A small builder of machine tools, who sells through dealers, needs a servo motor with gearbox that drives a slide along a rack. The slide reverses all day among coolant spray and swarf, with no fan, and must stay put under the continuous rack force when the power is off.

Dealers must be able to change the motor alone, so it keeps the trade's mounting: four 11 mm holes on a 165 mm circle, a 110 mm pilot and a plain shaft end, 24 by 50 mm.

The unit bolts to the rear of the machine's wall with six M10 on a 200 mm circle, round a 160 mm square opening: two on each side, 22.5° above and below the level line, and two at 22.5° either side of straight down. Above the opening a pad stands 7 mm proud, with two M8 holes 35 mm apart, 130 mm above the opening's middle. The rack lies level and has straight teeth, module 3 and 20 degrees; its middle lies 111 mm in front of the wall face. A rack guard bolts to the unit with four M10 on the diagonals of a 152 mm circle, 74 mm in front.

The amplifier gives 300 V DC and 24 V for a brake. It reads a tachogenerator of 3 V per 1,000 rpm, three rotor position signals and a 625-line encoder.

The maker is a motor and gear shop. It cannot finish gear teeth after hardening, and cannot nitride.

| Target | Value |
|---|---|
| Motor torque | 6.7 Nm rated, 27 Nm peak |
| Motor speed; reduction | 2,000 rpm; 9:1 |
| Continuous rack force | 1.57 kN (weight of 160 kg) |
| Slide speed | at least 45 m/min |
| Gearbox backlash | at most 6 arcmin |
| Setting of mesh depth | at least 2.5 mm each way |
| Room behind the wall | 500 long, 260 wide, 310 mm high |
| Mass | at most 45 kg |
| Protection | IP65 |
| Works cost | 2,200 euros at 400 a year |

# The design

**1. What reaches the rack**

At 97 % efficiency the output gives 6.7 × 9 × 0.97 = 58.5 Nm continuously and 27 × 9 × 0.97 = 236 Nm at peak. Force and speed then bracket the pinion. With 25 teeth of module 3 the force is 58.5 / 0.0375 = 1,560 N, just short. With 21 teeth the slide reaches only 44 m/min. I take 24 teeth, a pitch radius of 36 mm: 1,625 N and 50 m/min. Twenty-two teeth would give more force, but would leave only 2.75 mm of metal over the 53 mm recess for the end washer; 24 leave 5.75 mm. The price is a thin force margin.

**2. Everything on one axis**

The motor reaches 373 mm behind its flange. A right-angle gearbox would turn that length sideways, out of the 260 mm width. A single spur pair with a 15 mm pinion would carry 27 / 0.0075 = 3,600 N on one tooth contact, about 1,580 MPa at peak, above the 1,500 MPa or so that case-hardened teeth stand for long. Three planets share the load at 1,200 N each, and the sun sees about 980 MPa. So the gearbox is a single planetary stage.

**3. Gears that need no finishing after hardening**

Sun 12, planets 42 and ring 96 teeth give 1 + 96/12 = 9. The sun is shifted by +0.3 against undercut and the planets by -0.3, which keeps the centres at 33.75 mm. Sun and planets are 16MnCr5, hobbed thin by what the quench adds. The ring sees only about 345 MPa, because its teeth wrap round the planets'. It can therefore be tempered 42CrMo4, broached and not quenched again, and it stays round.

The gaps at the two meshes are 0.03 and 0.04 mm, and the needles have 0.02 mm of play. At the planet's centre that makes 0.035 + 0.02 = 0.055 mm; over 33.75 mm it is 5.6 arcmin.

**4. An overhung pinion held without play**

At peak the rack pushes with 6.5 kN, or 7.0 kN with the separating force. The front output bearing sees about 15 kN, because the pinion hangs outside the pair. Deep-groove ball bearings would leave radial play in the mesh. Two 30210 tapered rollers, large ends outward, spread their support and can be preloaded; their static rating is near 90 kN. A shim ground for each gearhead sets 0.03 mm of preload.

The carrier and the 40 mm output shaft are one piece of 42CrMo4. The pinion is shrunk on it, and its key only clocks it and stands by.

**5. A motor within the cost**

Rare-earth magnets would shorten the rotor, but the room allows a 130 mm stack with cheaper ferrite. With a 76 mm bore the rated torque asks 6.7 / (2 × π × 0.038² × 0.13) = 5.7 kPa of shear in the air gap, which ferrite can give. Six magnet rows lie on flats between ribs of a steel core, under glass banding.

The body is a 6063 extrusion with six cooling grooves on each face. In iron it would weigh about 4 kg more and use up nearly all of the mass limit. Its hollow corners leave room for the flange screws.

**6. Holding and measuring at the motor's speed**

A brake on the output would need 56.5 Nm. On the motor shaft a 10 Nm spring-applied brake holds 10 × 9 / 0.036 = 2.5 kN. Behind it sit the tachogenerator, a magnet ring over three Hall latches, and the encoder. One motor turn moves the slide 25.1 mm; 625 lines, counted four times, resolve 0.01 mm.

**7. Joining a plain shaft**

The shaft end has no key, so a slit hub is clamped on it by a ring with one M6 screw. A plugged hole in the adapter admits the screw's hexagon key. The sun is pressed into the other end of the hub.

**8. Setting the mesh**

An eccentric flange would swing the sockets and the guard as it turned. Instead the 10 mm mounting plate has slots that give 3 mm each way. The rack's main force runs across the slots. Its separating part, 6.5 × tan 20° = 2.4 kN, runs along them, so an M12 stud between a lug on the plate and a block on the wall's pad sets the height and helps to hold it. A cast iron bracket fits the gearhead's 130 mm pilot, seats on the plate and carries the guard.

**9. Coolant and cables**

O-rings close both ends of the body, the cover and the gear housings. Gaskets lie under the sockets and the power box, and lip seals run on the shafts. Power enters through a nine-pin socket; two M23 sockets carry the signals. No cable crosses a moving joint.

**Making, at 400 a year**

- Motor body: extruded, then bored from both ends.
- Rear shield, encoder cover, both gear housings and bracket: sand cast with blended corners; the long outer walls of cover, housings and bracket lean at least 1°. Patterns are affordable at this volume; pressure dies are not.
- Front shield and adapter: turned and milled from plate.
- Shafts and hubs: turned, with the bearing seats ground.
- Mounting plate: laser cut, then bored and tapped.
- Bought: wound stator, magnets, brake, tachogenerator, encoder, sockets, bearings, seals and fasteners.

**Assembly and service**

1. Shrink the stator into the warm body; fit the earth screw and power box.
2. Build and balance the rotor, add the front shield and guide both in.
3. Add brake, rear bearing, rear shield and tie bolts, then tachogenerator and Hall board. Time the board with the rotor held by direct current, then add encoder, signal sockets and cover.
4. Fit planets and pins to the carrier, then the first bearing cone, shim, output housing with both cups, second cone, locknut, seal and pinion.
5. Shrink the ring gear into its housing, add hub and sun, close with the output unit from step 4 and fill with oil.
6. Add mounting plate, clamp ring and adapter, with sealing compound on both the adapter's faces. Join the motor, tighten the clamp and set the plug in thread locker.
7. Add bracket and adjuster; set the mesh on the machine.

To change the motor, remove the plug, move the slide until the clamp's screw faces the hole, lock the slide, slacken the clamp and take out four M10 screws. The brake leaves with the motor, and a dead motor cannot bring the screw to the hole. So before release the machine must have a lock between slide and bed that safely holds the 1.57 kN rack force wherever the slide stands, and whose own screw can shift the slide by one motor turn, 25.1 mm, with the brake released. The brake is harder to reach: gearhead and rear shield must come off.

**Check against the brief**

- Rated torque without a fan: to be tested.
- Peak torque: to be tested. The clamp should hold about 34 Nm against 27. The ring gear must hold 27 × 8 = 216 Nm; at the loosest fit I estimate 190 Nm from friction, so it relies on retaining compound and its pin, on which the missing 26 Nm put 26 / 0.065 = 400 N.
- Speed and reduction: 2,000 rpm is to be tested; 9:1 is met.
- Rack force: 1,625 N calculated, 3.5 % above the target before losses in rack and seals. To be tested; this is the weakest point. Those losses must be worked out before release: above 1,625 - 1,570 = 55 N, the pinion needs 23 teeth, for 1,696 N and 48 m/min.
- Slide speed: 50 m/min at 2,000 rpm, to be tested with the motor.
- Holding with the power off: met, 2.5 kN from the brake's rating against 1.57 kN.
- Reversing all day: not shown. The fatigue life of teeth, shafts and bearings must be worked out from the slide's duty cycle, still to be asked of the buyer.
- Backlash: 5.6 arcmin calculated at the nominal gaps, to be tested on hardened gears. The 0.4 arcmin left is 0.004 mm at the planet's centre, less than tooth tolerances take, so gears must be measured and paired.
- Mesh setting: met, 3 mm each way against 2.5 mm.
- Room: met, 453 long, 230 wide and 285 mm high over the whole mesh setting, within 500, 260 and 310 mm. Mated plugs and cable bends must still be laid out.
- Mass: about 40 kg estimated, to be weighed.
- Wall, rack, guard and motor mounting: met, to the given sizes.
- Changing the motor alone: missed until the machine has more room behind the motor and the lock between slide and bed. Its place, its grip and its screw must be worked out with the machine's builder; the model doesn't have it. The shaft also needs 50 mm to draw out, and only 500 - 453 = 47 mm is free behind the motor; the builder must be asked for at least 3 mm more.
- Amplifier: stator, brake, tachogenerator and encoder meet it by their ratings; the three position signals are to be tested on the timed Hall board, once its latches and plug, not in the model yet, are laid out.
- IP65: to be tested. The sockets are tight only with their plugs mated. Between bare faces coolant could reach the clamp, so both the adapter's faces are coated with a non-hardening sealing compound. The dealer renews it on the motor's side at each change, and sets the plug in fresh thread locker.
- Cost: not costed; parts and work must be priced against the 2,200 euros. Ferrite magnets, the extrusion, sand castings and unground gear teeth serve it.

design.py (build123d, millimetres) builds the pieces and their assembly, and ends with product, the parts list, where each made piece names the folder of its shop programs. Its other words: bodies: what moves as one, the first standing still; joins: how the copies of a body hold; joints: a tree, each at 0 in the pose drawn; stops: copies that meet at the end of a range; couples: gears, screws, belts and cables; followers: pushed along until they touch; cables: drawn only; order: each copy with the way it comes from, and how far; show: about six seconds of the product at work; stands: false if it is held, hung or bolted down; mounted: what a wall, door or bench holds; comes_out: pulls right out; planet: wheels on a carrier; part_of: the larger machine; in_place: wound, tied or threaded where it sits; yearly: how many are made in a year; spec: the ratings, loads, sizes and flows of such a product; drives: what moves each axis; tools: tool points with their payload; tolerances: datums, sizes and fits that matter, by piece. Part 1 of 3:

FILE: design.py
"""Brushless servo motor with brake and feedback, 9:1 planetary gearhead, mounting and rack pinion.

Round pieces are built about their own z, which lies along the shaft; their +y is up.
"""
import math
from functools import cache

from build123d import *


# ---- Stations along the shaft, from the motor's flange face
AXIS_Z = 115
X_COVER, X_BODY, X_FLANGE, X_HOUSING, X_PLATE, X_BRACKET, X_PINION = -296, -240, -17, 16, 70, 80, 167
X_STATOR, X_FRONT_BEARING, X_TACHO, X_HUB, X_GEARS, X_OUTPUT = -176, -25.5, -261, 4, 62, 93

# ---- Shop sizes
# Press fits are joined with retaining compound; screws and the locknut are set with thread locker
LEAD_IN, PRESS, PLAY, SLIP = 0.5, 0.04, 0.05, 0.02  # chamfer, interference, clearance of spigots, and of pilots and hubs that centre
CLEAR = {3: 3.4, 4: 4.5, 5: 5.5, 6: 6.6, 8: 9, 10: 11, 12: 13, 16: 17}
COUNTERBORE = {4: 8, 5: 9.5, 6: 11}
PITCH = {2.5: 0.45, 3: 0.5, 4: 0.7, 5: 0.8, 6: 1, 8: 1.25, 10: 1.5, 12: 1.75, 16: 2}
K5, N7, P9 = 0.01, -0.03, -0.03  # bearing seats on shafts, holes for cups and pins, key seats
SHRINK, RELIEF = 0.09, 0.2  # shrink fit in iron, gap at a face that must not bear
BLEND, DRAFT = 3, 1  # inside corners and draft of the sand castings
# The spigots of both shields and of the output housing centre bearings: they are js6 in H6, and drawn at their bores' size
SPIGOT_L, CORD, GLAND_W, GLAND_H = 6, 2, 3, 1.5  # spigots and O-rings
GASKET_SHEET, GASKET_T = 1.2, 1  # as cut and as squeezed


def ring_of(radius, angles):
    """Points on a circle, at angles from +x."""
    return [(radius * math.cos(math.radians(a)), radius * math.sin(math.radians(a))) for a in angles]


def corners_of(x, y):
    return [(x, y), (-x, y), (-x, -y), (x, -y)]


def stepped(start, runs, bore=False, edge=LEAD_IN):
    """The (r, z) line of a stepped shaft or bore from z = start. A run is (diameter, z of its end); edges that stand out are chamfered."""
    into = 1 if bore else -1
    points = []
    for k, (d, end) in enumerate(runs):
        r, begin = d / 2, runs[k - 1][1] if k else start
        cuts = [min(edge, 0.5 * into * (runs[n][0] - d) / 2) if 0 <= n < len(runs) else edge for n in (k - 1, k + 1)]
        points += [(r + into * cuts[0], begin), (r, begin + cuts[0])] if cuts[0] > 0.2 else [(r, begin)]
        points += [(r, end - cuts[1]), (r + into * cuts[1], end)] if cuts[1] > 0.2 else [(r, end)]
    return points


def gland(d, z, height=GLAND_H):
    """The O-ring groove in the middle of a spigot that starts at z: root diameter, from, to."""
    return d - 2 * height, z + (SPIGOT_L - GLAND_W) / 2, z + (SPIGOT_L + GLAND_W) / 2


def lean(length, angle=DRAFT):
    """How far a drafted wall leans over a length."""
    return length * math.tan(math.radians(angle))


DIAGONALS, THIRDS = (45, 135, 225, 315), (90, 210, 330)

# ---- Motor flange: IEC 60072 FF165 hole circle, pilot 110 j6, shaft 24 k6 x 50
FLANGE_W, FLANGE_R, PILOT_D, PILOT_H, SHAFT_END_D, SHAFT_END_L = 140, 18, 110, 3.5, 24, 50
FLANGE_HOLES = ring_of(165 / 2, DIAGONALS)
PILOT_BAND = [-0.012, 0.013]  # j6, opened downward to what the lathe holds
SHAFT_END_BAND = [-0.008, 0.005]  # 24 k6, about the drawn size

# ---- Stator and rotor
STATOR_D, STATOR_BORE, STACK_L, SLOTS, SLOT_R, SLOT_W, HEAD_L, HEAD_D = 122, 76, 130, 36, (40, 53), 3.8, 20, (86, 112)
SLOT_LINER = 0.25  # room for the insulation between the copper and each slot's wall
STATOR_SHRINK = 0.18  # the aluminium body outgrows the stack by this at 148 C, and runs at 110 C
AIR_GAP, BAND_T, POLES, CORE_D, CORE_BORE, BALANCE_T = 0.6, 0.4, 6, 68, 34, 6
MAGNET_SEAT_R, MAGNET_SEAT_W = 29, 31  # each magnet row lies on a flat between two ribs of the core
MAGNET_D = STATOR_BORE - 2 * (AIR_GAP + BAND_T)
CORE_OUT, CORE_IN = stepped(0, [(CORE_D, STACK_L)]), stepped(0, [(CORE_BORE, STACK_L)], bore=True)
BALANCE_OUT, BALANCE_IN = stepped(0, [(MAGNET_D, BALANCE_T)]), stepped(0, [(CORE_BORE, BALANCE_T)], bore=True)
BALANCE_BAND = [-0.018, 0.007]  # 34 K7, so that the stainless rings stay tight on a hot shaft
B6206, B6205, B6008 = (30, 62, 16), (25, 52, 15), (40, 68, 15)  # bore, outside, width
FLOAT = 1  # room between the rear bearing's outer ring and the brake; a hot body takes 0.2 of it
X_REAR_BEARING = X_BODY - FLOAT - B6205[2]
BRAKE_D, BRAKE_L, BRAKE_BORE, BRAKE_HUB_L, BRAKE_PIN, BRAKE_PIN_OUT, BRAKE_PIN_HOLE_L = 90, 40, 28, 22, (5, 10), 4, 6.5
X_BRAKE_HUB = X_BODY + BRAKE_L - BRAKE_HUB_L
SPACER_D, SPACER_L = 33, X_BRAKE_HUB - X_BODY + FLOAT  # the spacer is the rear bearing's shoulder (30.6 at least) and keeps the brake's hub
SPACER_OUT, SPACER_IN = stepped(0, [(SPACER_D, SPACER_L)], edge=0.3), stepped(0, [(BRAKE_BORE, SPACER_L)], bore=True, edge=0.3)
*BRAKE_HOLES, BRAKE_PIN_AT = ring_of(36, (30, 150, 270, 90))

# ---- Motor body, z from its rear end
BODY_W, BODY_L, BODY_FACE, CORNER_R = 134, X_FLANGE - X_BODY, 88, 16
GROOVE_W, GROOVE_DEPTH, GROOVE_FIRST, GROOVE_PITCH, GROOVES, RIB_R = 3, 4, 27.5, 6, 3, 0.8
BODY_BORE, TIE_L, TIE_HOLES = 118, 240, corners_of(57, 35)
# The tie bolts are tightened to 5 Nm only, because the aluminium body stretches them further as it warms
TIE_WAY_D = 7  # ISO 273 coarse for M6, as the ways are left as extruded
BODY_IN = stepped(0, [(STATOR_D, SPIGOT_L + 1), (BODY_BORE, X_STATOR - X_BODY), (STATOR_D, BODY_L)], bore=True)
BODY_IN[5:7] = [(BODY_BORE / 2, X_STATOR - X_BODY)]
STATOR_PIN, X_STATOR_PIN, STATOR_PIN_R = (5, 8), -52, 58.8  # set first, under the rating plate; it guides the stack in by a groove
X_RATING, RATING_SIZE, RATING_RIVETS, LABEL_T, RIVET_D, RIVET_L = -66.5, (73, 38), 68, 0.5, 2, 3

# ---- Front shield and bearing keeper, z from the flange face
SPIGOT_D, SPIGOT_BORE, SHIELD_BOSS_D, SHIELD_FLOOR, SHIELD_RIB_TOP, SHIELD_RIBS, SHIELD_RIB_T = STATOR_D, 110, 80, -9, -16, 6, 5
MOTOR_SEAL = (30, 47, 7)  # its lip looks outward, and keeps oil and water out of the motor
FRONT_OUT = stepped(X_FRONT_BEARING, [(SHIELD_BOSS_D, X_FLANGE - SPIGOT_L), (SPIGOT_D, X_FLANGE)])[:-2] + [(SPIGOT_D / 2, X_FLANGE)]
FRONT_PILOT = [(PILOT_D / 2, 0)] + stepped(0, [(PILOT_D, PILOT_H)])[2:]
FRONT_IN = stepped(X_FRONT_BEARING, [(B6206[1], X_FRONT_BEARING + B6206[2]), (43, -MOTOR_SEAL[2]), (MOTOR_SEAL[1], PILOT_H)], bore=True)
FRONT_GROOVE = gland(STATOR_D, X_FLANGE - SPIGOT_L)
KEEPER_T, KEEPER_HOLES, KEEPER_SEAT, TIE_SEAT = 5, ring_of(35.5, DIAGONALS), -6.5, -12
BONDED_SEAL = (4.5, 7, 1)
KEEPER_OUT, KEEPER_IN = stepped(0, [(SHIELD_BOSS_D, KEEPER_T)]), stepped(0, [(54, KEEPER_T)], bore=True)

# ---- Rear shield with feedback housing, z from its face on the body
REAR_PLATE_T, BARREL_D, REAR_L, RIM_D, RIM_T = 12, 118, X_BODY - X_COVER, 138, 6
COVER_SPIGOT, COVER_GLAND_H = (113.3, SPIGOT_L), 1.65  # a light squeeze, so that the cover comes off by hand
REAR_BEVEL = [(81, -4), (71, -REAR_PLATE_T)]
FIN_T, FIN_R, FIN_ANGLES = 3.5, 66, (0, 16, 45, 90, 135, 164, 180, 196, 225, 270, 315, 344)
FIN_TOPS = [(FIN_R, RIM_T - REAR_L), (FIN_R, -REAR_PLATE_T)]
COVER_HOLES, COVER_BOSS_W, COVER_BOSS_L = ring_of(64, DIAGONALS), 9.5, 15
X_SIGNAL, SIGNAL_ANGLES, PAD_R, PAD_W = -272, (22.5, -22.5), 65, 30
SIGNAL_FLANGE, SIGNAL_FLANGE_T, SIGNAL_D, SIGNAL_H, SIGNAL_HOLES, SIGNAL_BORE = 26, 2.5, 23, 19, corners_of(9.9, 9.9), 18  # M23 panel socket
SIGNAL_SCREW, SIGNAL_HOLE_D, SIGNAL_THREAD_L = (2.5, 8), 2.7, 5.5  # the heads pass the socket's coupling thread
TACHO_D, TACHO_BORE, TACHO_L, TACHO_SHAFT, TACHO_HOLES, WAVE_T = 88, 40, 18, 15, ring_of(39, (60, 180, 300)), 1.5
BRAKE_SEAT, SWITCH_ANGLE, SWITCH_WAY_R, SWITCH_WAY_D, X_SWITCH_PLUG, SWITCH_PLUG_L = -14, 50, 49, 6, -306, 12
SWITCH_WAY = ring_of(SWITCH_WAY_R, [SWITCH_ANGLE])
REAR_IN = stepped(-REAR_L - COVER_SPIGOT[1], [(106, X_TACHO - X_BODY - 2), (TACHO_D, X_TACHO - X_BODY), (42, X_REAR_BEARING - X_BODY - WAVE_T),
                                              (B6205[1], 0), (BRAKE_D, 2), (SPIGOT_BORE, SPIGOT_L)], bore=True)
REAR_FRONT = [(SPIGOT_D / 2, 0)] + stepped(0, [(SPIGOT_D, SPIGOT_L)])[2:]
REAR_BACK = stepped(-REAR_L - COVER_SPIGOT[1], [(COVER_SPIGOT[0] - PLAY, -REAR_L), (RIM_D, RIM_T - REAR_L)])[:-2] + [(RIM_D / 2, RIM_T - REAR_L)]
REAR_GROOVE, COVER_GROOVE = gland(STATOR_D, 0), gland(COVER_SPIGOT[0], -REAR_L - SPIGOT_L, COVER_GLAND_H)

# ---- Encoder cover, z from its rim face
COVER_L, COVER_D, COVER_WALL, COVER_R, COVER_RIM_D, COVER_RIM_T = 77, (117, 120), 5, 4, 137, 5
GUSSET_T, GUSSET_L, GUSSET_GAP = 3, 21, 10
COVER_SEAT, COVER_SEAT_D = 0.5 - COVER_RIM_T, 7.5
PRY_NOTCH, PRY_ANGLES = (10, 5, 1.5), (15, 255)  # for two screwdrivers
COVER_OUT = [(COVER_D[0] / 2, -COVER_L), (COVER_D[1] / 2, -GUSSET_L), (COVER_RIM_D / 2 - lean(COVER_RIM_T), 1 - COVER_RIM_T), (COVER_RIM_D / 2, 0)]
COVER_SOCKET = stepped(-SPIGOT_L - 0.5, [(COVER_SPIGOT[0], 0)], bore=True, edge=0.8)[2:]
COVER_IN = [(COVER_D[0] / 2 - COVER_WALL, COVER_WALL - COVER_L), (COVER_D[1] / 2 - COVER_WALL, -SPIGOT_L - 0.5), (COVER_SPIGOT[0] / 2, -SPIGOT_L - 0.5), *COVER_SOCKET]

# ---- Encoder mount, Hall board and encoder
X_MOUNT = X_TACHO - TACHO_L
MOUNT_L, MOUNT_D, MOUNT_BORE, MOUNT_FOOT_T, MOUNT_WALL, MOUNT_WINDOW, MOUNT_WINDOW_Z = 53, 68, 62, 6, (-50, -46), (30, 34, 5), -27
TACHO_PLUG_ANGLE, TACHO_PLUG_R, MOUNT_NOTCH = 135, 38.5, (35, 14)
ENCODER_D, ENCODER_L, ENCODER_PILOT, ENCODER_SHAFT, ENCODER_HOLES = 58, 37, 50, (10, 14), ring_of(21, (30, 150, 270))  # synchro flange 58
MOUNT_OUT = stepped(-MOUNT_L, [(MOUNT_D, -MOUNT_FOOT_T), (TACHO_D + 4, 2)])
MOUNT_IN = stepped(-MOUNT_L, [(ENCODER_PILOT, MOUNT_WALL[0]), (26, MOUNT_WALL[1]), (MOUNT_BORE, 0), (TACHO_D, 2)], bore=True)
BOARD_D, BOARD_BORE, BOARD_T, BOARD_POST, BOARD_SLOT_R, BOARD_SLOT_W, BOARD_SLOT_ARC = 60, 24, 1.6, 3, 25.5, 3.2, 16
BOARD_ANGLES, HALL_R = (30, 150, 270), 15.5
X_BOARD, X_COUPLING, COUPLING_L = X_MOUNT - BOARD_POST, -323.5, 22  # both of the coupling's screws lie clear behind the rear shield
X_ENCODER, COUPLING_SCREWS = X_MOUNT + MOUNT_WALL[0], (4, COUPLING_L - 4)
MAGNET_RING, RING_HUB_D, RING_HUB_L, RING_HUB_T = (23.1, 36, 4), 23, 13, 2  # the ferrite is bonded to a steel hub across a gap, and bears no fit
X_RING_HUB = X_MOUNT - RING_HUB_L
RING_HUB_OUT = stepped(0, [(MAGNET_RING[1], RING_HUB_T), (RING_HUB_D, RING_HUB_L)], edge=0.3)
RING_HUB_IN = stepped(0, [(TACHO_SHAFT, RING_HUB_L)], bore=True, edge=0.3)

# ---- Motor shaft, z from the shoulder of its drive end
X_ROTOR_END = X_STATOR + STACK_L + BALANCE_T
SHAFT_TAIL, TAIL_THREAD, TAIL_NUT_H = -310, (14, 1.5), 7
TAIL_GROOVE = (11.7, X_RING_HUB, X_RING_HUB + 3)
SHAFT_RUNS = [(ENCODER_SHAFT[0], X_RING_HUB - TAIL_NUT_H - 1.5), (TAIL_THREAD[0], TAIL_GROOVE[2]), (TACHO_SHAFT - SLIP, X_TACHO), (B6205[0] + K5, X_BODY),
              (BRAKE_BORE - SLIP, X_BODY + BRAKE_L), (33, X_STATOR - BALANCE_T - 1), (CORE_BORE + PRESS, X_ROTOR_END), (40, -34), (36, X_FRONT_BEARING),
              (B6206[0] + K5, 0), (SHAFT_END_D + K5, SHAFT_END_L)]
SHAFT_OUT = stepped(SHAFT_TAIL, SHAFT_RUNS)
CLIP_30, CLIP_40, CLIP_68 = (28.6, 37, 1.5), (37.5, 47, 1.75), (60, 71, 2.5)  # DIN 471 and 472: inside, outside, thickness
X_FRONT_CLIP = X_FRONT_BEARING + B6206[2]
CLIP_GROOVE = (CLIP_30[0], X_FRONT_CLIP, X_FRONT_CLIP + 1.6)
# The keyways lie in one line, so that rotor poles, tachogenerator and commutation ring are in phase as built; the Hall board's slots trim the rest
TACHO_KEY, BRAKE_KEY, CORE_KEY = (5, 5, 22), (8, 7, 18), (10, 8, 40)  # DIN 6885: width, height, length
KEY_DEPTHS = {5: (3, 2.3), 8: (4, 3.3), 10: (5, 3.3), 12: (5, 3.3)}  # in the shaft and in the hub
SHAFT_KEYS = [(TACHO_KEY, TACHO_SHAFT, X_TACHO - 14.5), (BRAKE_KEY, BRAKE_BORE, X_BRAKE_HUB + BRAKE_HUB_L / 2), (CORE_KEY, CORE_BORE, X_STATOR + CORE_KEY[2] / 2 + 1)]

# ---- Power box, from the middle of its foot; its socket is VG 95234 (MIL-C-5015) shell size 20, insert 20A9, in a 29 panel hole
X_BOX, BOX_L, BOX_W, BOX_H, BOX_FOOT_T, BOX_FOOT_R, BOX_HOLES = -215, 38, 35, 53, 4, 3, corners_of(14.5, 14.2)
BOX_RELIEF, BOX_RELIEF_TOP, BOX_RELIEF_R, BOX_EDGE_R, BOX_FLANGE_T = (10, 11), 33, 1.5, 2, 8  # a straight ball-end driver reaches the front screws at 10 degrees
POWER_FLANGE, POWER_FLANGE_T, POWER_D, POWER_L, POWER_HOLES, POWER_HOLE_D = 38, 3, 32, 21, corners_of(14.7, 14.7), 3.2
POWER_Z, BOX_FACE = BOX_H - POWER_FLANGE / 2, BOX_L / 2 + BOX_FLANGE_T
POWER_BARREL, PANEL_HOLE, BOX_BORE, BOX_ROOM, BOX_ROOM_H = (28.6, 7), (29, 6.5), 19, (28, 18, 5.5), 38
BOX_RECESS = (34.4, 24.4, 8.7)  # takes the gasket, so that the foot seats on bare metal
X_LEAD_HOLE, LEAD_HOLE_D, SLEEVE, X_EARTH, TAG_T, EARTH_WASHER = X_BOX + 5.5, 16, (14, 12), X_BOX - 9, 0.8, (4.3, 8, 0.5)

# ---- Planetary stage of ratio 1 + 96 / 12 = 9
# Backlash at the output is under 6 minutes of arc; the ring's gaps are cut wider by what its shrink fit closes them
# Sun and planets are hobbed thin by what the quench adds, in place of honing after hardening
MODULE, SUN_TEETH, PLANET_TEETH, RING_TEETH, SHIFT, GEAR_W = 1.25, 12, 42, 96, 0.3, 25
SUN_BACKLASH, BACKLASH, RING_BACKLASH, NEEDLE_PLAY = 0.01, 0.02, 0.03, 0.02
RATIO, PLANET_R = 1 + RING_TEETH / SUN_TEETH, MODULE * (SUN_TEETH + PLANET_TEETH) / 2
PLANET_PINS = ring_of(PLANET_R, THIRDS)
SUN_TIP, PLANET_TIP = MODULE * (SUN_TEETH + 2 + 2 * SHIFT), MODULE * (PLANET_TEETH + 2 - 2 * SHIFT)
SUN_SHANK, SUN_LEAD, NEEDLES, THRUST = (12, 10), 1, (15, 19, 23.8), (15.1, 28, 1)
SUN_PRESS = 0.05  # this fit alone carries the motor's and the brake's torque, both ways
PLANET_W = 24  # its faces are plain, so that the thrust washers slide in beside it in the carrier's window
RING_D, RING_BORE, RING_ROOT, RING_PIN, RING_SLOT, X_RING_PIN = 130, 117.2, 122.4, (5, 6), (5.05, 1.6), 84  # the pin is set first and guides the ring in
SUN_OUT = stepped(-SUN_SHANK[1] - SUN_LEAD, [(SUN_SHANK[0] + SUN_PRESS, -SUN_LEAD), (SUN_TIP, GEAR_W)])
PLANET_OUT, PLANET_IN = stepped(0, [(PLANET_TIP, PLANET_W)]), stepped(0, [(NEEDLES[1], PLANET_W)], bore=True)
RING_OUT, RING_IN = stepped(0, [(RING_D + SHRINK, GEAR_W)]), stepped(0, [(RING_BORE - 0.1, GEAR_W)], bore=True, edge=0)

# ---- Input hub and clamp ring, z from their rear ends
HUB_SEAL, X_HUB_SEAL, X_HUB_BEARING = (45, 62, 7), 21, 30
# Four slits free the 2 mm sleeve beyond the ring; the screw is of class 12.9 and is tightened to 14 Nm.
# It lies in a notch of the sleeve, which keeps and clocks the ring, so that turning the output brings it under the adapter's hole.
CLAMP_D, CLAMP_BORE, CLAMP_W, CLAMP_SCREW_X, CLAMP_SEAT, CLAMP_SLIT, CLAMP_BALANCE = 60, 28, 13, 16.3, 11, 2.5, (8.3, ring_of(22, (135, 165)))
HUB_L, HUB_SLEEVE_L, HUB_SLIT_L, HUB_SLITS, CLAMP_THREAD_L = X_GEARS - SUN_LEAD - X_HUB, 18.5, 17.5, (0, 90, 180, 270), 16
HUB_BORE, HUB_BAND, HUB_NOTCH_X = SHAFT_END_D + 0.03, [-0.01, 0.011], CLAMP_SCREW_X - 3.1  # 24 F7 for the motor's 24 k6
HUB_OUT = stepped(0, [(CLAMP_BORE - SLIP, HUB_SLEEVE_L), (HUB_SEAL[0], X_HUB_BEARING - X_HUB), (B6008[0] + K5, 46), (30, HUB_L)])
HUB_IN = stepped(0, [(HUB_BORE, SHAFT_END_L + 1 - X_HUB), (SUN_SHANK[0], HUB_L)], bore=True)
HUB_IN[3:5] = [(SUN_SHANK[0] / 2, HUB_IN[2][1])]
X_HUB_CLIP = X_HUB_BEARING + B6008[2]
HUB_GROOVE = (CLIP_40[0], X_HUB_CLIP - X_HUB, X_HUB_CLIP - X_HUB + 1.85)
CLAMP_OUT, CLAMP_IN = stepped(0, [(CLAMP_D, CLAMP_W)]), stepped(0, [(CLAMP_BORE, CLAMP_W)], bore=True)
X_CLAMP_SCREW = X_HUB + CLAMP_W / 2

# ---- Adapter, z from the motor's flange face
ADAPTER_R, ADAPTER_EDGE_R = 15, 2
ADAPTER_SPIGOT, ADAPTER_BORE, ADAPTER_HOLES, ADAPTER_SEAT = (80, 3), 68, ring_of(62.5, DIAGONALS), 7
ADAPTER_IN = stepped(0, [(PILOT_D + SLIP, PILOT_H + 0.5), (ADAPTER_BORE, X_HOUSING + ADAPTER_SPIGOT[1])], bore=True)  # the recess, H7 on its size, centres the motor's pilot
ADAPTER_OUT = [((ADAPTER_SPIGOT[0] - SLIP) / 2, X_HOUSING)] + stepped(0, [(ADAPTER_SPIGOT[0] - SLIP, X_HOUSING + ADAPTER_SPIGOT[1])])[2:]

# ---- Gear housing, z from its rear face
HOUSING_D, HOUSING_SEAT_D, HOUSING_L, HOUSING_FLANGE_Z = 136, 139, X_OUTPUT - X_HOUSING, X_BRACKET - X_HOUSING
HOUSING_FLARE_Z, LABEL_PAD, LABEL_PAD_Y, PAD_BLEND, LABEL_SIZE, LABEL_RIVETS = (45, 52), (70, 22), 71, 2, (62, 17), 56
GEAR_LUG_R, CASE_EAR_R, LOBE_R = 8.5, 7, 4
HOUSING_POCKET, HOUSING_FLOOR, HOUSING_BOSS_Z, OIL_PLUG_Z = (42, 56), 13, 35, 24
HOUSING_OUT = [(HOUSING_D / 2 - lean(HOUSING_FLARE_Z[0]) / 2, 0), (HOUSING_D / 2 + lean(HOUSING_FLARE_Z[0]) / 2, HOUSING_FLARE_Z[0]),
               (HOUSING_SEAT_D / 2, HOUSING_FLARE_Z[1]), (HOUSING_SEAT_D / 2, HOUSING_FLANGE_Z)]
HOUSING_HUB_IN = stepped(0, [(ADAPTER_SPIGOT[0], ADAPTER_SPIGOT[1] + 0.5), (HUB_SEAL[1], X_HUB_SEAL + HUB_SEAL[2] - X_HOUSING),
                             (57, X_HUB_BEARING - X_HOUSING), (B6008[1], HOUSING_BOSS_Z)], bore=True)
HOUSING_RING_IN = stepped(0, [(2 * HOUSING_POCKET[1], X_GEARS - X_HOUSING - 2), (RING_D - 6, X_GEARS - X_HOUSING), (RING_D, HOUSING_L)], bore=True, edge=0.8)
HOUSING_RING_IN[:4] = [(HOUSING_POCKET[1], z) for z in (HOUSING_BOSS_Z, HOUSING_RING_IN[3][1])]
HOUSING_GROOVE = (CLIP_68[1], X_HUB_CLIP - X_HOUSING, X_HUB_CLIP - X_HOUSING + 2.65)
CASE_HOLES = ring_of(74, [a + 13.5 for a in DIAGONALS])

# ---- Output housing and carrier; pilot 130, shaft 40 s6
OUTPUT_SEAL, OUTPUT_PILOT, OUTPUT_FLANGE_T, NOSE_D = (45, 90, 8), 130, 10, 101
CASE_SEAT = 6.5  # the housing screws clamp more than their diameter; their button heads lie below the flange's face
B30210, CONE_W, CUP_W = (50, 90, 21.75), 20, 17  # ISO 355: bore, outside and width T; B; C
X_TAPER, CUP_RIB, PRELOAD, X_OUTPUT_SEAL = 98, 2.5, 0.03, 158
# The nut clamps cone, shim and cone solid. Each shim is ground to suit its own two bearings, gauged with their fits, and is drawn for the catalogue's widths
SHIM_D, SHIM_T = 58, CUP_RIB + 2 * (B30210[2] - CONE_W) - PRELOAD  # 58 is the largest abutment that clears the cages of a 30210
LOCKNUT, LOCKNUT_SLOT, TAB_WASHER, TAB_SEAT = (50, 70, 11), (2.5, 6), (50.1, 61, 1.25), (6, 22.6)  # DIN 981 KM 10 and DIN 5406 MB 10
X_TAPER_2, X_TAB_WASHER = X_TAPER + B30210[2] + CUP_RIB, X_TAPER + 2 * CONE_W + SHIM_T
X_LOCKNUT = X_TAB_WASHER + TAB_WASHER[2]
OUTPUT_L, OUTPUT_START, OUTPUT_PILOT_Z = X_OUTPUT_SEAL + OUTPUT_SEAL[2] - X_OUTPUT, X_GEARS + GEAR_W + RELIEF - X_OUTPUT, 22
OUTPUT_SPIGOT = stepped(OUTPUT_START, [(RING_D, 0)])[:2] + [(RING_D / 2, 0)]
OUTPUT_REGISTER = [((OUTPUT_PILOT - SLIP) / 2, OUTPUT_FLANGE_T)] + stepped(0, [(OUTPUT_PILOT - SLIP, OUTPUT_PILOT_Z)])[2:]
OUTPUT_NOSE = [(NOSE_D / 2 + lean(OUTPUT_L - OUTPUT_PILOT_Z), OUTPUT_PILOT_Z), (NOSE_D / 2, OUTPUT_L)]
OUTPUT_OUT = OUTPUT_SPIGOT + OUTPUT_REGISTER + OUTPUT_NOSE
OUTPUT_IN = stepped(OUTPUT_START, [(RING_D - 6, OUTPUT_START + 1), (104, X_TAPER + 1 - X_OUTPUT), (B30210[1] + N7, X_TAPER + B30210[2] - X_OUTPUT), (80, X_TAPER_2 - X_OUTPUT),
                                   (B30210[1] + N7, OUTPUT_L)], bore=True)
OUTPUT_GROOVE = gland(RING_D, OUTPUT_START)
X_CARRIER, CAGE_D, CAGE_BORE, WINDOW, WINDOW_FLOOR, OUTPUT_D, X_SHAFT_END, END_THREAD_L = 54, 100, 34, (62.5, 26.4, 6), 5, 40, 201, 38
WINDOW_Z, CAGE_L, X_THREAD_END = X_GEARS + GEAR_W / 2 - X_CARRIER, X_TAPER - 1 - X_CARRIER, X_OUTPUT_SEAL - 1
# A planet pin grips with its head and its nose, so its raceway passes free; it stops on its shoulder and is driven out from the front
PIN_HEAD_D, PIN_NOSE_D = 16, 10
PIN_OUT = stepped(0, [(PIN_HEAD_D, WINDOW_Z - WINDOW[1] / 2 - 0.3), (NEEDLES[0], WINDOW_Z + WINDOW[1] / 2), (PIN_NOSE_D, CAGE_L - 0.5)], edge=0.8)
# The pinion is shrunk on and carries the peak torque by friction, so the key only clocks it and stands by
PINION_PRESS, PINION_BAND = 0.05, [-0.007, 0.009]  # 40 s6 in H6
CARRIER_RUNS = [(d, x - X_CARRIER) for d, x in [(CAGE_D, X_TAPER - 1), (57, X_TAPER), (B30210[0] + K5, X_THREAD_END), (OUTPUT_SEAL[0], X_PINION), (OUTPUT_D + PINION_PRESS, X_SHAFT_END)]]
CARRIER_OUT = stepped(0, CARRIER_RUNS)
CARRIER_GROOVE = (47.6, X_TAB_WASHER - 3.5 - X_CARRIER, X_TAB_WASHER - 0.5 - X_CARRIER)
TAB_GROOVE_Z = (X_TAB_WASHER - X_CARRIER, X_THREAD_END - X_CARRIER)
CARRIER_IN = stepped(0, [(CAGE_BORE, WINDOW_Z + WINDOW[1] / 2)], bore=True)[:2] + [(CAGE_BORE / 2, WINDOW_Z + WINDOW[1] / 2)]
# The shaft ends in a centre hole DIN 332 D M16; its plain mouth and the end washer leave the pinion's bolt 18 mm to stretch
CENTRE_CONE_D, CENTRE_BORE, CENTRE_L, CARRIER_L = 23, 17, 12, X_SHAFT_END - X_CARRIER
CENTRE_IN = [(CENTRE_BORE / 2, CARRIER_L - CENTRE_L), (CENTRE_BORE / 2, CARRIER_L - lean((CENTRE_CONE_D - CENTRE_BORE) / 2, 60)), (CENTRE_CONE_D / 2, CARRIER_L)]
SHIM_OUT, SHIM_IN = stepped(0, [(SHIM_D, SHIM_T)], edge=0), stepped(0, [(B30210[0] + 0.1, SHIM_T)], bore=True, edge=0)
PINION_KEY, X_PINION_KEY = (12, 8, 28), 184  # DIN 6885

# ---- Pinion for a rack of module 3, z from its hub's end
PINION_MODULE, PINION_TEETH, PINION_L, PINION_HUB, PINION_BACKLASH = 3, 24, 40, (60, 8), 0.1
PINION_TIP = PINION_MODULE * (PINION_TEETH + 2)
WASHER_D, WASHER_T, KEYWAY_R, PINION_R = 52, 6, 0.5, 0.8  # the washer seats on the shaft's end, flush with the pinion's recess
PINION_OUT = stepped(0, [PINION_HUB, (PINION_TIP, PINION_L)], edge=1.5)
PINION_IN = stepped(0, [(OUTPUT_D, PINION_L - WASHER_T), (WASHER_D + 1, PINION_L)], bore=True, edge=0.8)
WASHER_OUT, WASHER_IN = stepped(0, [(WASHER_D, WASHER_T)], edge=0.8), stepped(0, [(CLEAR[16], WASHER_T)], bore=True)

# ---- Mounting plate and bracket, z from their rear faces
PLATE_D, PLATE_T, PLATE_TOP, PLATE_SLOT, MESH_TRAVEL = 2 * AXIS_Z, X_BRACKET - X_PLATE, 105, 11, 3
PLATE_SLOTS = ring_of(100, (157.5, 202.5, 247.5, 292.5, 337.5, 22.5))
PLATE_BORE = HOUSING_SEAT_D + 0.1
PLATE_NOTCH = (LABEL_PAD[0] + 4, LABEL_PAD_Y + 2, 3)  # lets the label pad through
# The bracket seats on the plate and is screwed to it; its bore, 130 H7, takes the rack's force from the gearhead's pilot
BRACKET_W, BRACKET_BEVEL, BRACKET_L, BRACKET_SLOT_W, BRACKET_WALL, FRONT_HOLE_D = 151, 25, 74, 18, 9.5, 10.5
BRACKET_POCKET, BRACKET_GAP, BRACKET_SEAT = X_OUTPUT + OUTPUT_FLANGE_T + 1 - X_BRACKET, 1, 61
BRACKET_HOLES = ring_of(77.5, [a - 12.5 for a in DIAGONALS])
BRACKET_PILOT = stepped(BRACKET_POCKET, [(OUTPUT_PILOT, X_OUTPUT + OUTPUT_PILOT_Z + 1 - X_BRACKET)], bore=True)[:2] + [(OUTPUT_PILOT / 2, X_OUTPUT + OUTPUT_PILOT_Z + 1 - X_BRACKET)]
BRACKET_CORED = [(NOSE_D / 2 + 4, BRACKET_PILOT[-1][1]), (NOSE_D / 2 + 4 - lean(BRACKET_L - BRACKET_PILOT[-1][1]), BRACKET_L)]
# The four front bolts take the machine's rack guard, and are screwed home until it is fitted; their nuts key in the corner slots
FRONT_HOLES, SAFETY_WASHER = ring_of(76, DIAGONALS), (10.5, 16, 1.5)
SLOT_NUT, SLOT_NUT_END, SLOT_NUT_R = (17.4, 10), 11, 6

# ---- Mesh adjuster; heights are above the shaft. Turned square, the anchor block bolts to a pad 7 proud of the wall that carries the plate
LUG, LUG_Z, LUG_HOLE_Y, STUD_L = (22, 50, 14), 79, 16, 85
ANCHOR, ANCHOR_Z, ANCHOR_TURN, ANCHOR_HOLE_X, ANCHOR_HOLE_D, ANCHOR_BORE, LOCK_GAP = (50, 28, 15), 123, 22, 17.5, 8.5, 12.5, 8
X_STUD = X_PLATE - LUG[0] / 2
LUG_HOLES = [(side * LUG_HOLE_Y, LUG_Z + LUG[2] / 2) for side in (1, -1)]

ON_FLOOR = (Align.CENTER, Align.CENTER, Align.MIN)
HANGING = (Align.CENTER, Align.CENTER, Align.MAX)


# ================================================================ Sketches and features
def half_section(outside, inside=None):
    """The face that is revolved about z: an outer line, and a bore's line or the axis."""
    inside = inside or [(0, outside[0][1]), (0, outside[-1][1])]
    return Plane.XZ * Face(Wire.make_polygon([*outside, *inside[::-1]]))


def bore_section(inside):
    return half_section(inside)


def band(d0, d1, z0, z1):
    """The section of a plain ring or groove."""
    return half_section([(d1 / 2, z0), (d1 / 2, z1)], [(d0 / 2, z0), (d0 / 2, z1)])


def groove_section(root, z0, z1):
    return band(root, root + 4, z0, z1)


def face_at(z, down=False):
    """Places holes in the face at z that looks up, or down."""
    return Pos(0, 0, z) * Rot(180 * down, 0, 0)


def places(points, z, down=False):
    return [Pos(x, y) * face_at(z, down) for x, y in points]


def radial(z, angle, r):
    """A place on the side of a round piece, its own z pointing outward; the angle counts from +y."""
    return Rot(0, 0, angle) * Pos(0, r, z) * Rot(-90, 0, 0)


def blind(d, length):
    """The section of a tapped blind hole below z = 0: the thread, the core drilled on, and the drill's point."""
    core, depth = (d - PITCH[d]) / 2, length + 2 * PITCH[d]
    return half_section([(0, -depth - 0.6 * core), (core, -depth), (core, -length), (d / 2, -length), (d / 2, 0)], [(0, 0)])


@cache
def tapped(d, length):
    return Solid.revolve(blind(d, length), 360, Axis.Z)


def drilled(d, length):
    """A plain blind hole below z = 0, with the drill's point."""
    return Solid.revolve(half_section([(0, -length - 0.3 * d), (d / 2, -length), (d / 2, 0)], [(0, 0)]), 360, Axis.Z)


def gear_outline(module, teeth, shift, backlash, tip, root, root_radius):
    """Involute teeth of 20 degrees between two diameters, the first on +x."""
    pressure = math.radians(20)
    base = module * teeth / 2 * math.cos(pressure)
    at_base = (math.pi / 2 + 2 * shift * math.tan(pressure) - backlash / module) / teeth + math.tan(pressure) - pressure

    def half(r):
        roll = math.acos(min(base / r, 1))
        return at_base - math.tan(roll) + roll

    def point(r, angle):
        return Vector(r * math.cos(angle), r * math.sin(angle))

    low, high, pitch = root / 2, tip / 2, 2 * math.pi / teeth
    foot = low + 0.8 * root_radius
    radii = [foot + (high - foot) * k / 5 for k in range(6)]
    spread = min(half(foot) + 0.8 * root_radius / low, 0.48 * pitch)
    edges = []
    for mid in (k * pitch for k in range(teeth)):
        for side in (-1, 1):
            flank = [point(r, mid + side * half(r)) for r in radii]
            edges.append(Edge.make_spline(flank))
            edges.append(Edge.make_tangent_arc(point(low, mid + side * spread), point(1, mid + side * (spread - math.pi / 2)), flank[0]))
        edges.append(Edge.make_three_point_arc(*(point(high, mid + side * half(high)) for side in (-1, 0, 1))))
        edges.append(Edge.make_three_point_arc(*(point(low, mid + a) for a in (spread, pitch / 2, pitch - spread))))
    return Face(Wire(edges))


def hobbed_outline(module, teeth, shift, backlash):
    pitch_d = module * (teeth + 2 * shift)
    return gear_outline(module, teeth, shift, backlash, pitch_d + 2 * module + 0.1, pitch_d - 2.5 * module, 0.5 * module)


@cache
def ring_teeth():
    return Rot(0, 0, 180 / RING_TEETH) * gear_outline(MODULE, RING_TEETH, -SHIFT, -RING_BACKLASH, RING_ROOT, RING_BORE, 0.1)


@cache
def body_outline():
    """The motor's square with its four hollow corners."""
    with BuildSketch() as outline:
        Rectangle(BODY_W, BODY_W)
        with Locations(*corners_of(BODY_FACE / 2 + BODY_W / 4, BODY_FACE / 2 + BODY_W / 4)):
            RectangleRounded(BODY_W / 2, BODY_W / 2, CORNER_R, mode=Mode.SUBTRACT)
        fillet([v for v in outline.vertices() if max(abs(v.X), abs(v.Y)) > BODY_W / 2 - 0.1], RIB_R)
    return outline.sketch.face()


@cache
def body_profile():
    """The extruded section: ribbed faces, bore and tie bolt holes."""
    with BuildSketch() as profile:
        add(body_outline())
        with PolarLocations(BODY_W / 2, 4):
            with Locations(*[(0, side * (GROOVE_FIRST + k * GROOVE_PITCH)) for k in range(GROOVES) for side in (1, -1)]):
                SlotOverall(2 * GROOVE_DEPTH, GROOVE_W, mode=Mode.SUBTRACT)
        fillet([v for v in profile.vertices() if max(abs(v.X), abs(v.Y)) > BODY_W / 2 - 0.1 and min(abs(v.X), abs(v.Y)) < BODY_FACE / 2 - 2], RIB_R)
        Circle(BODY_BORE / 2, mode=Mode.SUBTRACT)
        with Locations(*TIE_HOLES):
            Circle(TIE_WAY_D / 2, mode=Mode.SUBTRACT)
    return profile.sketch.face()


@cache
def flange_outline(radius=FLANGE_R):
    with BuildSketch() as outline:
        RectangleRounded(FLANGE_W, FLANGE_W, radius)
    return outline.sketch.face()


@cache
def octagon(width, diagonal, radius):
    """A square whose corners are bevelled at a distance from the middle, and rounded."""
    with BuildSketch() as outline:
        Rectangle(width, width)
        Rectangle(2 * diagonal, 2 * diagonal, rotation=45, mode=Mode.INTERSECT)
        fillet(outline.vertices(), radius)
    return outline.sketch.face()


def lobe(circles):
    """The face that a band would take round some circles, given anticlockwise as (centre, radius)."""
    ties = []
    for (a, ra), (b, rb) in zip(circles, circles[1:] + circles[:1]):
        out = math.atan2(b[1] - a[1], b[0] - a[0]) - math.acos((ra - rb) / math.dist(a, b))
        ties.append([Vector(*centre) + Vector(math.cos(out), math.sin(out)) * r for centre, r in ((a, ra), (b, rb))])
    arcs = [Edge.make_tangent_arc(end, end - start, after[0]) for (start, end), after in zip(ties, ties[1:] + ties[:1])]
    return Face(Wire([Edge.make_line(*tie) for tie in ties] + arcs))


def lobed_flange(lobes, gap=0):
    """A round flange with lobes that blend into it."""
    with BuildSketch() as outline:
        Circle(HOUSING_SEAT_D / 2 + gap)
        for circles in lobes:
            add(lobe([(centre, r + gap) for centre, r in circles]))
        fillet([v for v in outline.vertices() if abs(math.hypot(v.X, v.Y) - HOUSING_SEAT_D / 2 - gap) < 1e-3 and abs(v.Y) > 1], LOBE_R - gap)
    return outline.sketch.face()


@cache
def gear_flange_outline(gap=0):
    return lobed_flange([[((0, 0), GEAR_LUG_R), (lug, GEAR_LUG_R), (ear, CASE_EAR_R)] for lug, ear in zip(FLANGE_HOLES, CASE_HOLES)], gap)


@cache
def output_flange_outline():
    return lobed_flange([[((0, 0), CASE_EAR_R), (ear, CASE_EAR_R)] for ear in CASE_HOLES])


def bracket_outline():
    """At the rear face, from which the sides are drafted."""
    return octagon(BRACKET_W, (BRACKET_W - BRACKET_BEVEL) / math.sqrt(2), BLEND)


def key_seat(key, d, z):
    """The outline of a parallel key's seat, at its floor."""
    with BuildSketch(Plane(radial(z, 0, d / 2 - KEY_DEPTHS[key[0]][0]))) as seat:
        SlotOverall(key[2], key[0] + P9, rotation=90)
    return seat.sketch


def keyway(key, bore, radius=0.2):
    """A hub's keyway, toward +y."""
    with BuildSketch() as way:
        RectangleRounded(key[0], bore / 2 + KEY_DEPTHS[key[0]][1], radius, align=(Align.CENTER, Align.MIN))
    return way.sketch.face()


def plate_outline():
    with BuildSketch() as outline:
        Circle(PLATE_D / 2)
        with Locations((0, PLATE_TOP)):
            Rectangle(PLATE_D, PLATE_D, align=(Align.CENTER, Align.MIN), mode=Mode.SUBTRACT)
        with Locations(*PLATE_SLOTS):
            SlotCenterToCenter(2 * MESH_TRAVEL, PLATE_SLOT, rotation=90, mode=Mode.SUBTRACT)
        with Locations((0, PLATE_NOTCH[1] / 2)):
            RectangleRounded(*PLATE_NOTCH, mode=Mode.SUBTRACT)
    return outline.sketch


def shield_pockets():
    """The hollows between the front shield's ribs, at their floor."""
    with BuildSketch() as pockets:
        Circle(SPIGOT_BORE / 2 - 1)
        Circle(SHIELD_BOSS_D / 2 + 1, mode=Mode.SUBTRACT)
        with PolarLocations(SPIGOT_BORE / 2, SHIELD_RIBS):
            Rectangle(SPIGOT_BORE / 2, SHIELD_RIB_T, mode=Mode.SUBTRACT)
        fillet(pockets.vertices(), 3.5)
    return pockets.sketch


def bay(floor, walls, z0, z1, draft=0):
    """The blended hollow between two ribs on a round floor. A wall is (angle of its rib, distance from the rib's middle)."""
    with BuildPart() as hollow:
        with BuildSketch(Plane.XY.offset(z0)):
            Circle(floor + 20)
            Circle(floor, mode=Mode.SUBTRACT)
            for (angle, half), side in zip(walls, (1, -1)):
                with Locations(Rot(0, 0, angle) * Pos(50, side * (half + 50))):
                    Rectangle(100, 100, mode=Mode.INTERSECT)
        extrude(amount=z1 - z0, taper=draft)
        fillet(hollow.edges(), BLEND)
    return hollow.part


def turned(outside, inside=None):
    with BuildPart() as piece:
        revolve(half_section(outside, inside), Axis.Z)
    return piece.part


# ================================================================ Motor
def make_motor_body():
    top = BODY_W / 2
    with BuildPart() as body:
        extrude(body_profile(), BODY_L, dir=(0, 0, 1))
        revolve(bore_section(BODY_IN), Axis.Z, mode=Mode.SUBTRACT)
        with Locations(radial(X_LEAD_HOLE - X_BODY, 0, top)):
            Hole(LEAD_HOLE_D / 2, 12)
        with Locations(radial(X_EARTH - X_BODY, 0, top)):
            Hole(4 / 2, 12)  # the frame's earth screw, on a seat left bare
        with Locations(*[radial(X_BOX - X_BODY + x, 0, top) * Pos(y, 0) for x, y in BOX_HOLES]):
            add(tapped(3, 7), mode=Mode.SUBTRACT)
        with Locations(*[radial(X_RATING - X_BODY + side * RATING_RIVETS / 2, 0, top) for side in (1, -1)]):
            Cylinder(RIVET_D / 2, RIVET_L + 0.5, align=HANGING, mode=Mode.SUBTRACT)
        with Locations(radial(X_STATOR_PIN - X_BODY, 0, top)):
            Hole((STATOR_PIN[0] + N7) / 2, 8)
    return body.part


def make_front_shield():
    with BuildPart() as shield:
        extrude(flange_outline(), -X_FLANGE, dir=(0, 0, -1))
        revolve(half_section(FRONT_OUT), Axis.Z)
        revolve(half_section(FRONT_PILOT), Axis.Z)
        revolve(band(SHIELD_BOSS_D, SPIGOT_BORE, X_FRONT_BEARING, SHIELD_RIB_TOP), Axis.Z, mode=Mode.SUBTRACT)
        extrude(Pos(0, 0, SHIELD_FLOOR) * shield_pockets(), SHIELD_FLOOR - SHIELD_RIB_TOP, dir=(0, 0, -1), mode=Mode.SUBTRACT)
        revolve(bore_section(FRONT_IN), Axis.Z, mode=Mode.SUBTRACT)
        revolve(groove_section(*FRONT_GROOVE), Axis.Z, mode=Mode.SUBTRACT)
        with Locations(*places(FLANGE_HOLES, 0)):
            Hole(CLEAR[10] / 2)
        with Locations(*places(TIE_HOLES, 0)):
            CounterBoreHole(CLEAR[6] / 2, COUNTERBORE[6] / 2, -TIE_SEAT)
        with Locations(*places(KEEPER_HOLES, PILOT_H)):
            CounterBoreHole(CLEAR[4] / 2, COUNTERBORE[4] / 2, PILOT_H - KEEPER_SEAT)
    return shield.part


@cache
def feedback_barrel(pad_stock=0):
    """The outside between the rear shield's plate and its rim: ribs, socket pads and screw bosses."""
    (_, low), (_, high) = FIN_TOPS
    ribs = sorted([(angle, FIN_T / 2) for angle in FIN_ANGLES] + [(90 + angle, PAD_W / 2) for angle in SIGNAL_ANGLES])
    boss_r, nose = COVER_BOSS_W / 2, COVER_BOSS_L - REAR_L - COVER_BOSS_W / 2
    with BuildPart() as barrel:
        revolve(half_section(FIN_TOPS), Axis.Z)
        with Locations(*[radial((low + high) / 2, angle, PAD_R + pad_stock) for angle in SIGNAL_ANGLES]):
            Box(PAD_W + 2, high - low, 5 + pad_stock, align=HANGING)
            Box(PAD_W + 2, high - low, 5, align=ON_FLOOR, mode=Mode.SUBTRACT)
        for walls in zip(ribs, ribs[1:] + [(360, FIN_T / 2)]):
            add(bay(BARREL_D / 2, walls, low, high), mode=Mode.SUBTRACT)
        with Locations(*[Rot(0, 0, angle) * Pos(math.hypot(*COVER_HOLES[0]), 0, low) for angle in DIAGONALS]):
            add(screw_boss(boss_r, nose - low))
    return barrel.part


def screw_boss(radius, length):
    """A round-nosed boss that stands on the barrel, toward -x."""
    with BuildPart() as boss:
        with BuildSketch():
            with Locations((-radius, 0)):
                SlotCenterToCenter(2 * radius, 2 * radius)
        extrude(amount=length + radius)
        fillet(boss.edges().group_by(Axis.Z)[-1], radius - 1)
    return boss.part

def rear_plate():
    """The rear shield's plate, bevelled at its corners."""
    with BuildPart() as plate:
        extrude(body_outline(), REAR_PLATE_T, dir=(0, 0, -1))
        revolve(half_section([*REAR_BEVEL[::-1], (REAR_BEVEL[0][0], 1)]), Axis.Z, mode=Mode.INTERSECT)
    return plate.part


def make_rear_shield():
    with BuildPart() as shield:
        add(rear_plate())
        revolve(half_section(REAR_FRONT), Axis.Z)
        revolve(half_section(REAR_BACK), Axis.Z)
        add(feedback_barrel())
        revolve(bore_section(REAR_IN), Axis.Z, mode=Mode.SUBTRACT)
        for groove in (REAR_GROOVE, COVER_GROOVE):
            revolve(groove_section(*groove), Axis.Z, mode=Mode.SUBTRACT)
        with Locations(*places(TIE_HOLES, 0)):
            Cylinder(6 / 2, REAR_PLATE_T, align=HANGING, mode=Mode.SUBTRACT)
        with Locations(*places(BRAKE_HOLES, X_TACHO - X_BODY, down=True)):
            CounterBoreHole(CLEAR[5] / 2, COUNTERBORE[5] / 2, BRAKE_SEAT - X_TACHO + X_BODY, depth=23)
        with Locations(BRAKE_PIN_AT):
            add(drilled(BRAKE_PIN[0] + N7, BRAKE_PIN_HOLE_L), mode=Mode.SUBTRACT)
        with Locations(*places(SWITCH_WAY, SPIGOT_L)):
            Cylinder(SWITCH_WAY_D / 2, 32, align=HANGING, mode=Mode.SUBTRACT)
        with Locations(*places(TACHO_HOLES, X_TACHO - X_BODY, down=True)):
            add(tapped(4, 12.5), mode=Mode.SUBTRACT)
        with Locations(*places(COVER_HOLES, -REAR_L, down=True)):
            add(tapped(4, 8.5), mode=Mode.SUBTRACT)
        with Locations(*[radial(X_SIGNAL - X_BODY, angle, PAD_R) for angle in SIGNAL_ANGLES]):
            Cylinder(SIGNAL_BORE / 2, 15, align=HANGING, mode=Mode.SUBTRACT)
            with Locations(*SIGNAL_HOLES):
                add(tapped(SIGNAL_SCREW[0], SIGNAL_THREAD_L), mode=Mode.SUBTRACT)
    return shield.part


@cache
def cover_outside():
    """The encoder cover's drafted cup, rim and gussets."""
    floor, outer = COVER_D[1] / 2, GUSSET_GAP / 2 + GUSSET_T
    with BuildPart() as cup:
        revolve(half_section(COVER_OUT), Axis.Z)
        fillet(cup.edges().filter_by(GeomType.CIRCLE).sort_by(Axis.Z)[0], COVER_R)
        for angle in DIAGONALS:
            for walls in ([(angle, -GUSSET_GAP / 2)] * 2, [(angle, outer), (angle + 90, outer)]):
                add(bay(floor, walls, -GUSSET_L - 2 * BLEND, -COVER_RIM_T, DRAFT), mode=Mode.SUBTRACT)
    return cup.part


def cover_room(line):
    with BuildPart() as room:
        revolve(half_section(line), Axis.Z)
        fillet(room.edges().filter_by(GeomType.CIRCLE).sort_by(Axis.Z)[0], BLEND)
    return room.part


def pry_notches():
    with BuildSketch() as notches:
        with Locations(*[Rot(0, 0, angle) * Pos(COVER_RIM_D / 2, 0) for angle in PRY_ANGLES]):
            RectangleRounded(2 * PRY_NOTCH[1], PRY_NOTCH[0], 3.5)
    return notches.sketch


def make_encoder_cover():
    with BuildPart() as cover:
        add(cover_outside())
        add(cover_room(COVER_IN), mode=Mode.SUBTRACT)
        extrude(pry_notches(), PRY_NOTCH[2], dir=(0, 0, -1), mode=Mode.SUBTRACT)
        with Locations(*places(COVER_HOLES, COVER_SEAT, down=True)):
            Hole(CLEAR[4] / 2, 6)
            Cylinder(COVER_SEAT_D / 2, 4, align=ON_FLOOR, mode=Mode.SUBTRACT)
    return cover.part


def make_motor_shaft():
    with BuildPart() as shaft:
        revolve(half_section(SHAFT_OUT), Axis.Z)
        for groove in (CLIP_GROOVE, TAIL_GROOVE):
            revolve(groove_section(*groove), Axis.Z, mode=Mode.SUBTRACT)
        for key, d, x in SHAFT_KEYS:
            extrude(key_seat(key, d, x), key[1], mode=Mode.SUBTRACT)
    return shaft.part


def make_rotor_core():
    with BuildPart() as core:
        revolve(half_section(CORE_OUT, CORE_IN), Axis.Z)
        with PolarLocations(MAGNET_SEAT_R, POLES):
            Box(10, MAGNET_SEAT_W, STACK_L, align=(Align.MIN, Align.CENTER, Align.MIN), mode=Mode.SUBTRACT)
        extrude(keyway(CORE_KEY, CORE_BORE), STACK_L, dir=(0, 0, 1), mode=Mode.SUBTRACT)
    return core.part


def make_bearing_spacer():
    return turned(SPACER_OUT, SPACER_IN)


def make_commutation_hub():
    with BuildPart() as hub:
        revolve(half_section(RING_HUB_OUT, RING_HUB_IN), Axis.Z)
        extrude(keyway(TACHO_KEY, TACHO_SHAFT), RING_HUB_L, dir=(0, 0, 1), mode=Mode.SUBTRACT)
    return hub.part


def make_balancing_ring():
    return turned(BALANCE_OUT, BALANCE_IN)


def make_bearing_keeper():
    with BuildPart() as keeper:
        revolve(half_section(KEEPER_OUT, KEEPER_IN), Axis.Z)
        with Locations(*KEEPER_HOLES):
            Hole(4 / 2)
    return keeper.part


def mount_notch():
    """Lets the tachogenerator's plug through the mount's foot."""
    with BuildSketch() as notch:
        with Locations(Rot(0, 0, TACHO_PLUG_ANGLE) * Pos(MOUNT_NOTCH[0], 0)):
            RectangleRounded(20, MOUNT_NOTCH[1], 6.5, align=(Align.MIN, Align.CENTER))
    return notch.sketch


def make_encoder_mount():
    with BuildPart() as mount:
        revolve(half_section(MOUNT_OUT, MOUNT_IN), Axis.Z)
        with Locations(*places(TACHO_HOLES, 0)):
            Hole(CLEAR[4] / 2, MOUNT_FOOT_T)
        with Locations(*places(ENCODER_HOLES, MOUNT_WALL[1])):
            Hole(CLEAR[4] / 2, 5)
        with BuildSketch(Plane(radial(MOUNT_WINDOW_Z, 0, MOUNT_D / 2))):
            RectangleRounded(*MOUNT_WINDOW)
        extrude(amount=-10, mode=Mode.SUBTRACT)
        extrude(mount_notch(), MOUNT_FOOT_T, both=True, mode=Mode.SUBTRACT)
    return mount.part


def make_hall_board():
    with BuildPart() as board:
        with BuildSketch():
            Circle(BOARD_D / 2)
            Circle(BOARD_BORE / 2, mode=Mode.SUBTRACT)
            for angle in BOARD_ANGLES:
                arc = Edge.make_circle(BOARD_SLOT_R, start_angle=angle - BOARD_SLOT_ARC / 2, end_angle=angle + BOARD_SLOT_ARC / 2)
                SlotArc(arc, BOARD_SLOT_W, mode=Mode.SUBTRACT)
        extrude(amount=BOARD_T)
    return board.part


def box_side_outline():
    """The power box seen along the shaft, behind its flange."""
    with BuildSketch() as outline:
        Rectangle(BOX_W, BOX_H, align=(Align.CENTER, Align.MIN))
        fillet(outline.vertices().group_by(Axis.Y)[-1], BOX_EDGE_R)
    return outline.sketch.face()


def box_reliefs():
    """The recesses over the power box's foot screws, in x and z."""
    with BuildSketch() as reliefs:
        with Locations((BOX_RELIEF[0], BOX_FOOT_T)):
            RectangleRounded(BOX_L / 2 - BOX_RELIEF[0], BOX_RELIEF_TOP - BOX_FOOT_T, BOX_RELIEF_R, align=Align.MIN)
        with Locations((-BOX_RELIEF[0], BOX_FOOT_T)):
            RectangleRounded(12, BOX_H - 1, BOX_RELIEF_R, align=(Align.MAX, Align.MIN))
    return reliefs.sketch


def make_power_box():
    front = Plane.YZ.offset(BOX_FACE).location * Pos(0, POWER_Z)
    with BuildPart() as box:
        extrude(Plane.YZ * box_side_outline(), BOX_L / 2, both=True)
        with BuildSketch(Plane(front)):
            RectangleRounded(POWER_FLANGE, POWER_FLANGE, 3)
        extrude(amount=-BOX_FLANGE_T)
        for side in (1, -1):
            extrude(Plane.XZ.offset(side * BOX_RELIEF[1]) * box_reliefs(), BOX_W / 2, dir=(0, -side, 0), mode=Mode.SUBTRACT)
        fillet(box.edges().filter_by(Axis.Z).group_by(Axis.X)[0].filter_by(lambda edge: edge.length < BOX_FOOT_T + 1), BOX_FOOT_R)
        with Locations(front):
            Cylinder(PANEL_HOLE[0] / 2, PANEL_HOLE[1], align=HANGING, mode=Mode.SUBTRACT)
            Cylinder(BOX_BORE / 2, BOX_FACE, align=HANGING, mode=Mode.SUBTRACT)
            with Locations(*POWER_HOLES):
                add(tapped(3, 7), mode=Mode.SUBTRACT)
        for outline, height in ((BOX_ROOM, BOX_ROOM_H), (BOX_RECESS, GASKET_T)):
            with BuildSketch():
                RectangleRounded(*outline)
            extrude(amount=height, mode=Mode.SUBTRACT)
        with Locations(*places(BOX_HOLES, BOX_FOOT_T)):
            Hole(CLEAR[3] / 2, BOX_FOOT_T)
    return box.part


def gasket(length, width, radius, bore, holes, hole_d):
    with BuildPart() as sheet:
        with BuildSketch():
            RectangleRounded(length, width, radius)
            Circle(bore / 2, mode=Mode.SUBTRACT)
            with Locations(*holes):
                Circle(hole_d / 2, mode=Mode.SUBTRACT)
        extrude(amount=GASKET_SHEET)
    return sheet.part


def make_box_gasket():
    length, width, radius = BOX_RECESS
    with BuildPart() as sheet:
        with BuildSketch():
            RectangleRounded(length - 0.6, width - 0.6, radius - 0.3)
            RectangleRounded(*BOX_ROOM, mode=Mode.SUBTRACT)
        extrude(amount=GASKET_SHEET)
    return sheet.part


def make_power_gasket():
    return gasket(POWER_FLANGE, POWER_FLANGE, 3, PANEL_HOLE[0], POWER_HOLES, POWER_HOLE_D)


def make_signal_gasket():
    return gasket(SIGNAL_FLANGE, SIGNAL_FLANGE, 2, SIGNAL_BORE, SIGNAL_HOLES, SIGNAL_HOLE_D)


def name_plate(size, rivets):
    with BuildPart() as plate:
        with BuildSketch():
            RectangleRounded(*size, 1)
            with GridLocations(rivets, 0, 2, 1):
                Circle(RIVET_D / 2 + 0.1, mode=Mode.SUBTRACT)
        extrude(amount=LABEL_T)
    return plate.part


def make_rating_plate():
    return name_plate(RATING_SIZE, RATING_RIVETS)


def make_gearhead_plate():
    return name_plate(LABEL_SIZE, LABEL_RIVETS)


# ================================================================ Gearhead
def make_adapter():
    with BuildPart() as adapter:
        extrude(flange_outline(ADAPTER_R), X_HOUSING, dir=(0, 0, 1))
        fillet(adapter.edges().group_by(Axis.Z)[-1], ADAPTER_EDGE_R)
        revolve(half_section(ADAPTER_OUT), Axis.Z)
        revolve(bore_section(ADAPTER_IN), Axis.Z, mode=Mode.SUBTRACT)
        with Locations(*FLANGE_HOLES):
            Hole(10 / 2)
        with Locations(*places(ADAPTER_HOLES, 0, down=True)):
            CounterBoreHole(CLEAR[6] / 2, COUNTERBORE[6] / 2, ADAPTER_SEAT)
        with Locations(Pos(CLAMP_SCREW_X, -FLANGE_W / 2, X_CLAMP_SCREW) * Rot(90, 0, 0)):  # way in for the clamp's key
            Cylinder(6.8 / 2, 48, align=HANGING, mode=Mode.SUBTRACT)
            Cylinder(8 / 2, 11, align=HANGING, mode=Mode.SUBTRACT)
    return adapter.part


def label_pad():
    """The pad for the gearhead's plate, drafted from its top and rounded at its edges; it runs out past the rear face."""
    with BuildPart() as pad:
        with BuildSketch(Plane(radial(0, 0, LABEL_PAD_Y))):
            Rectangle(LABEL_PAD[0], 2 * LABEL_PAD[1])
        extrude(amount=-14, taper=-2 * DRAFT)
        fillet(pad.edges().group_by(Axis.Y)[-1].filter_by(Axis.Z), 1.5)
    return pad.part
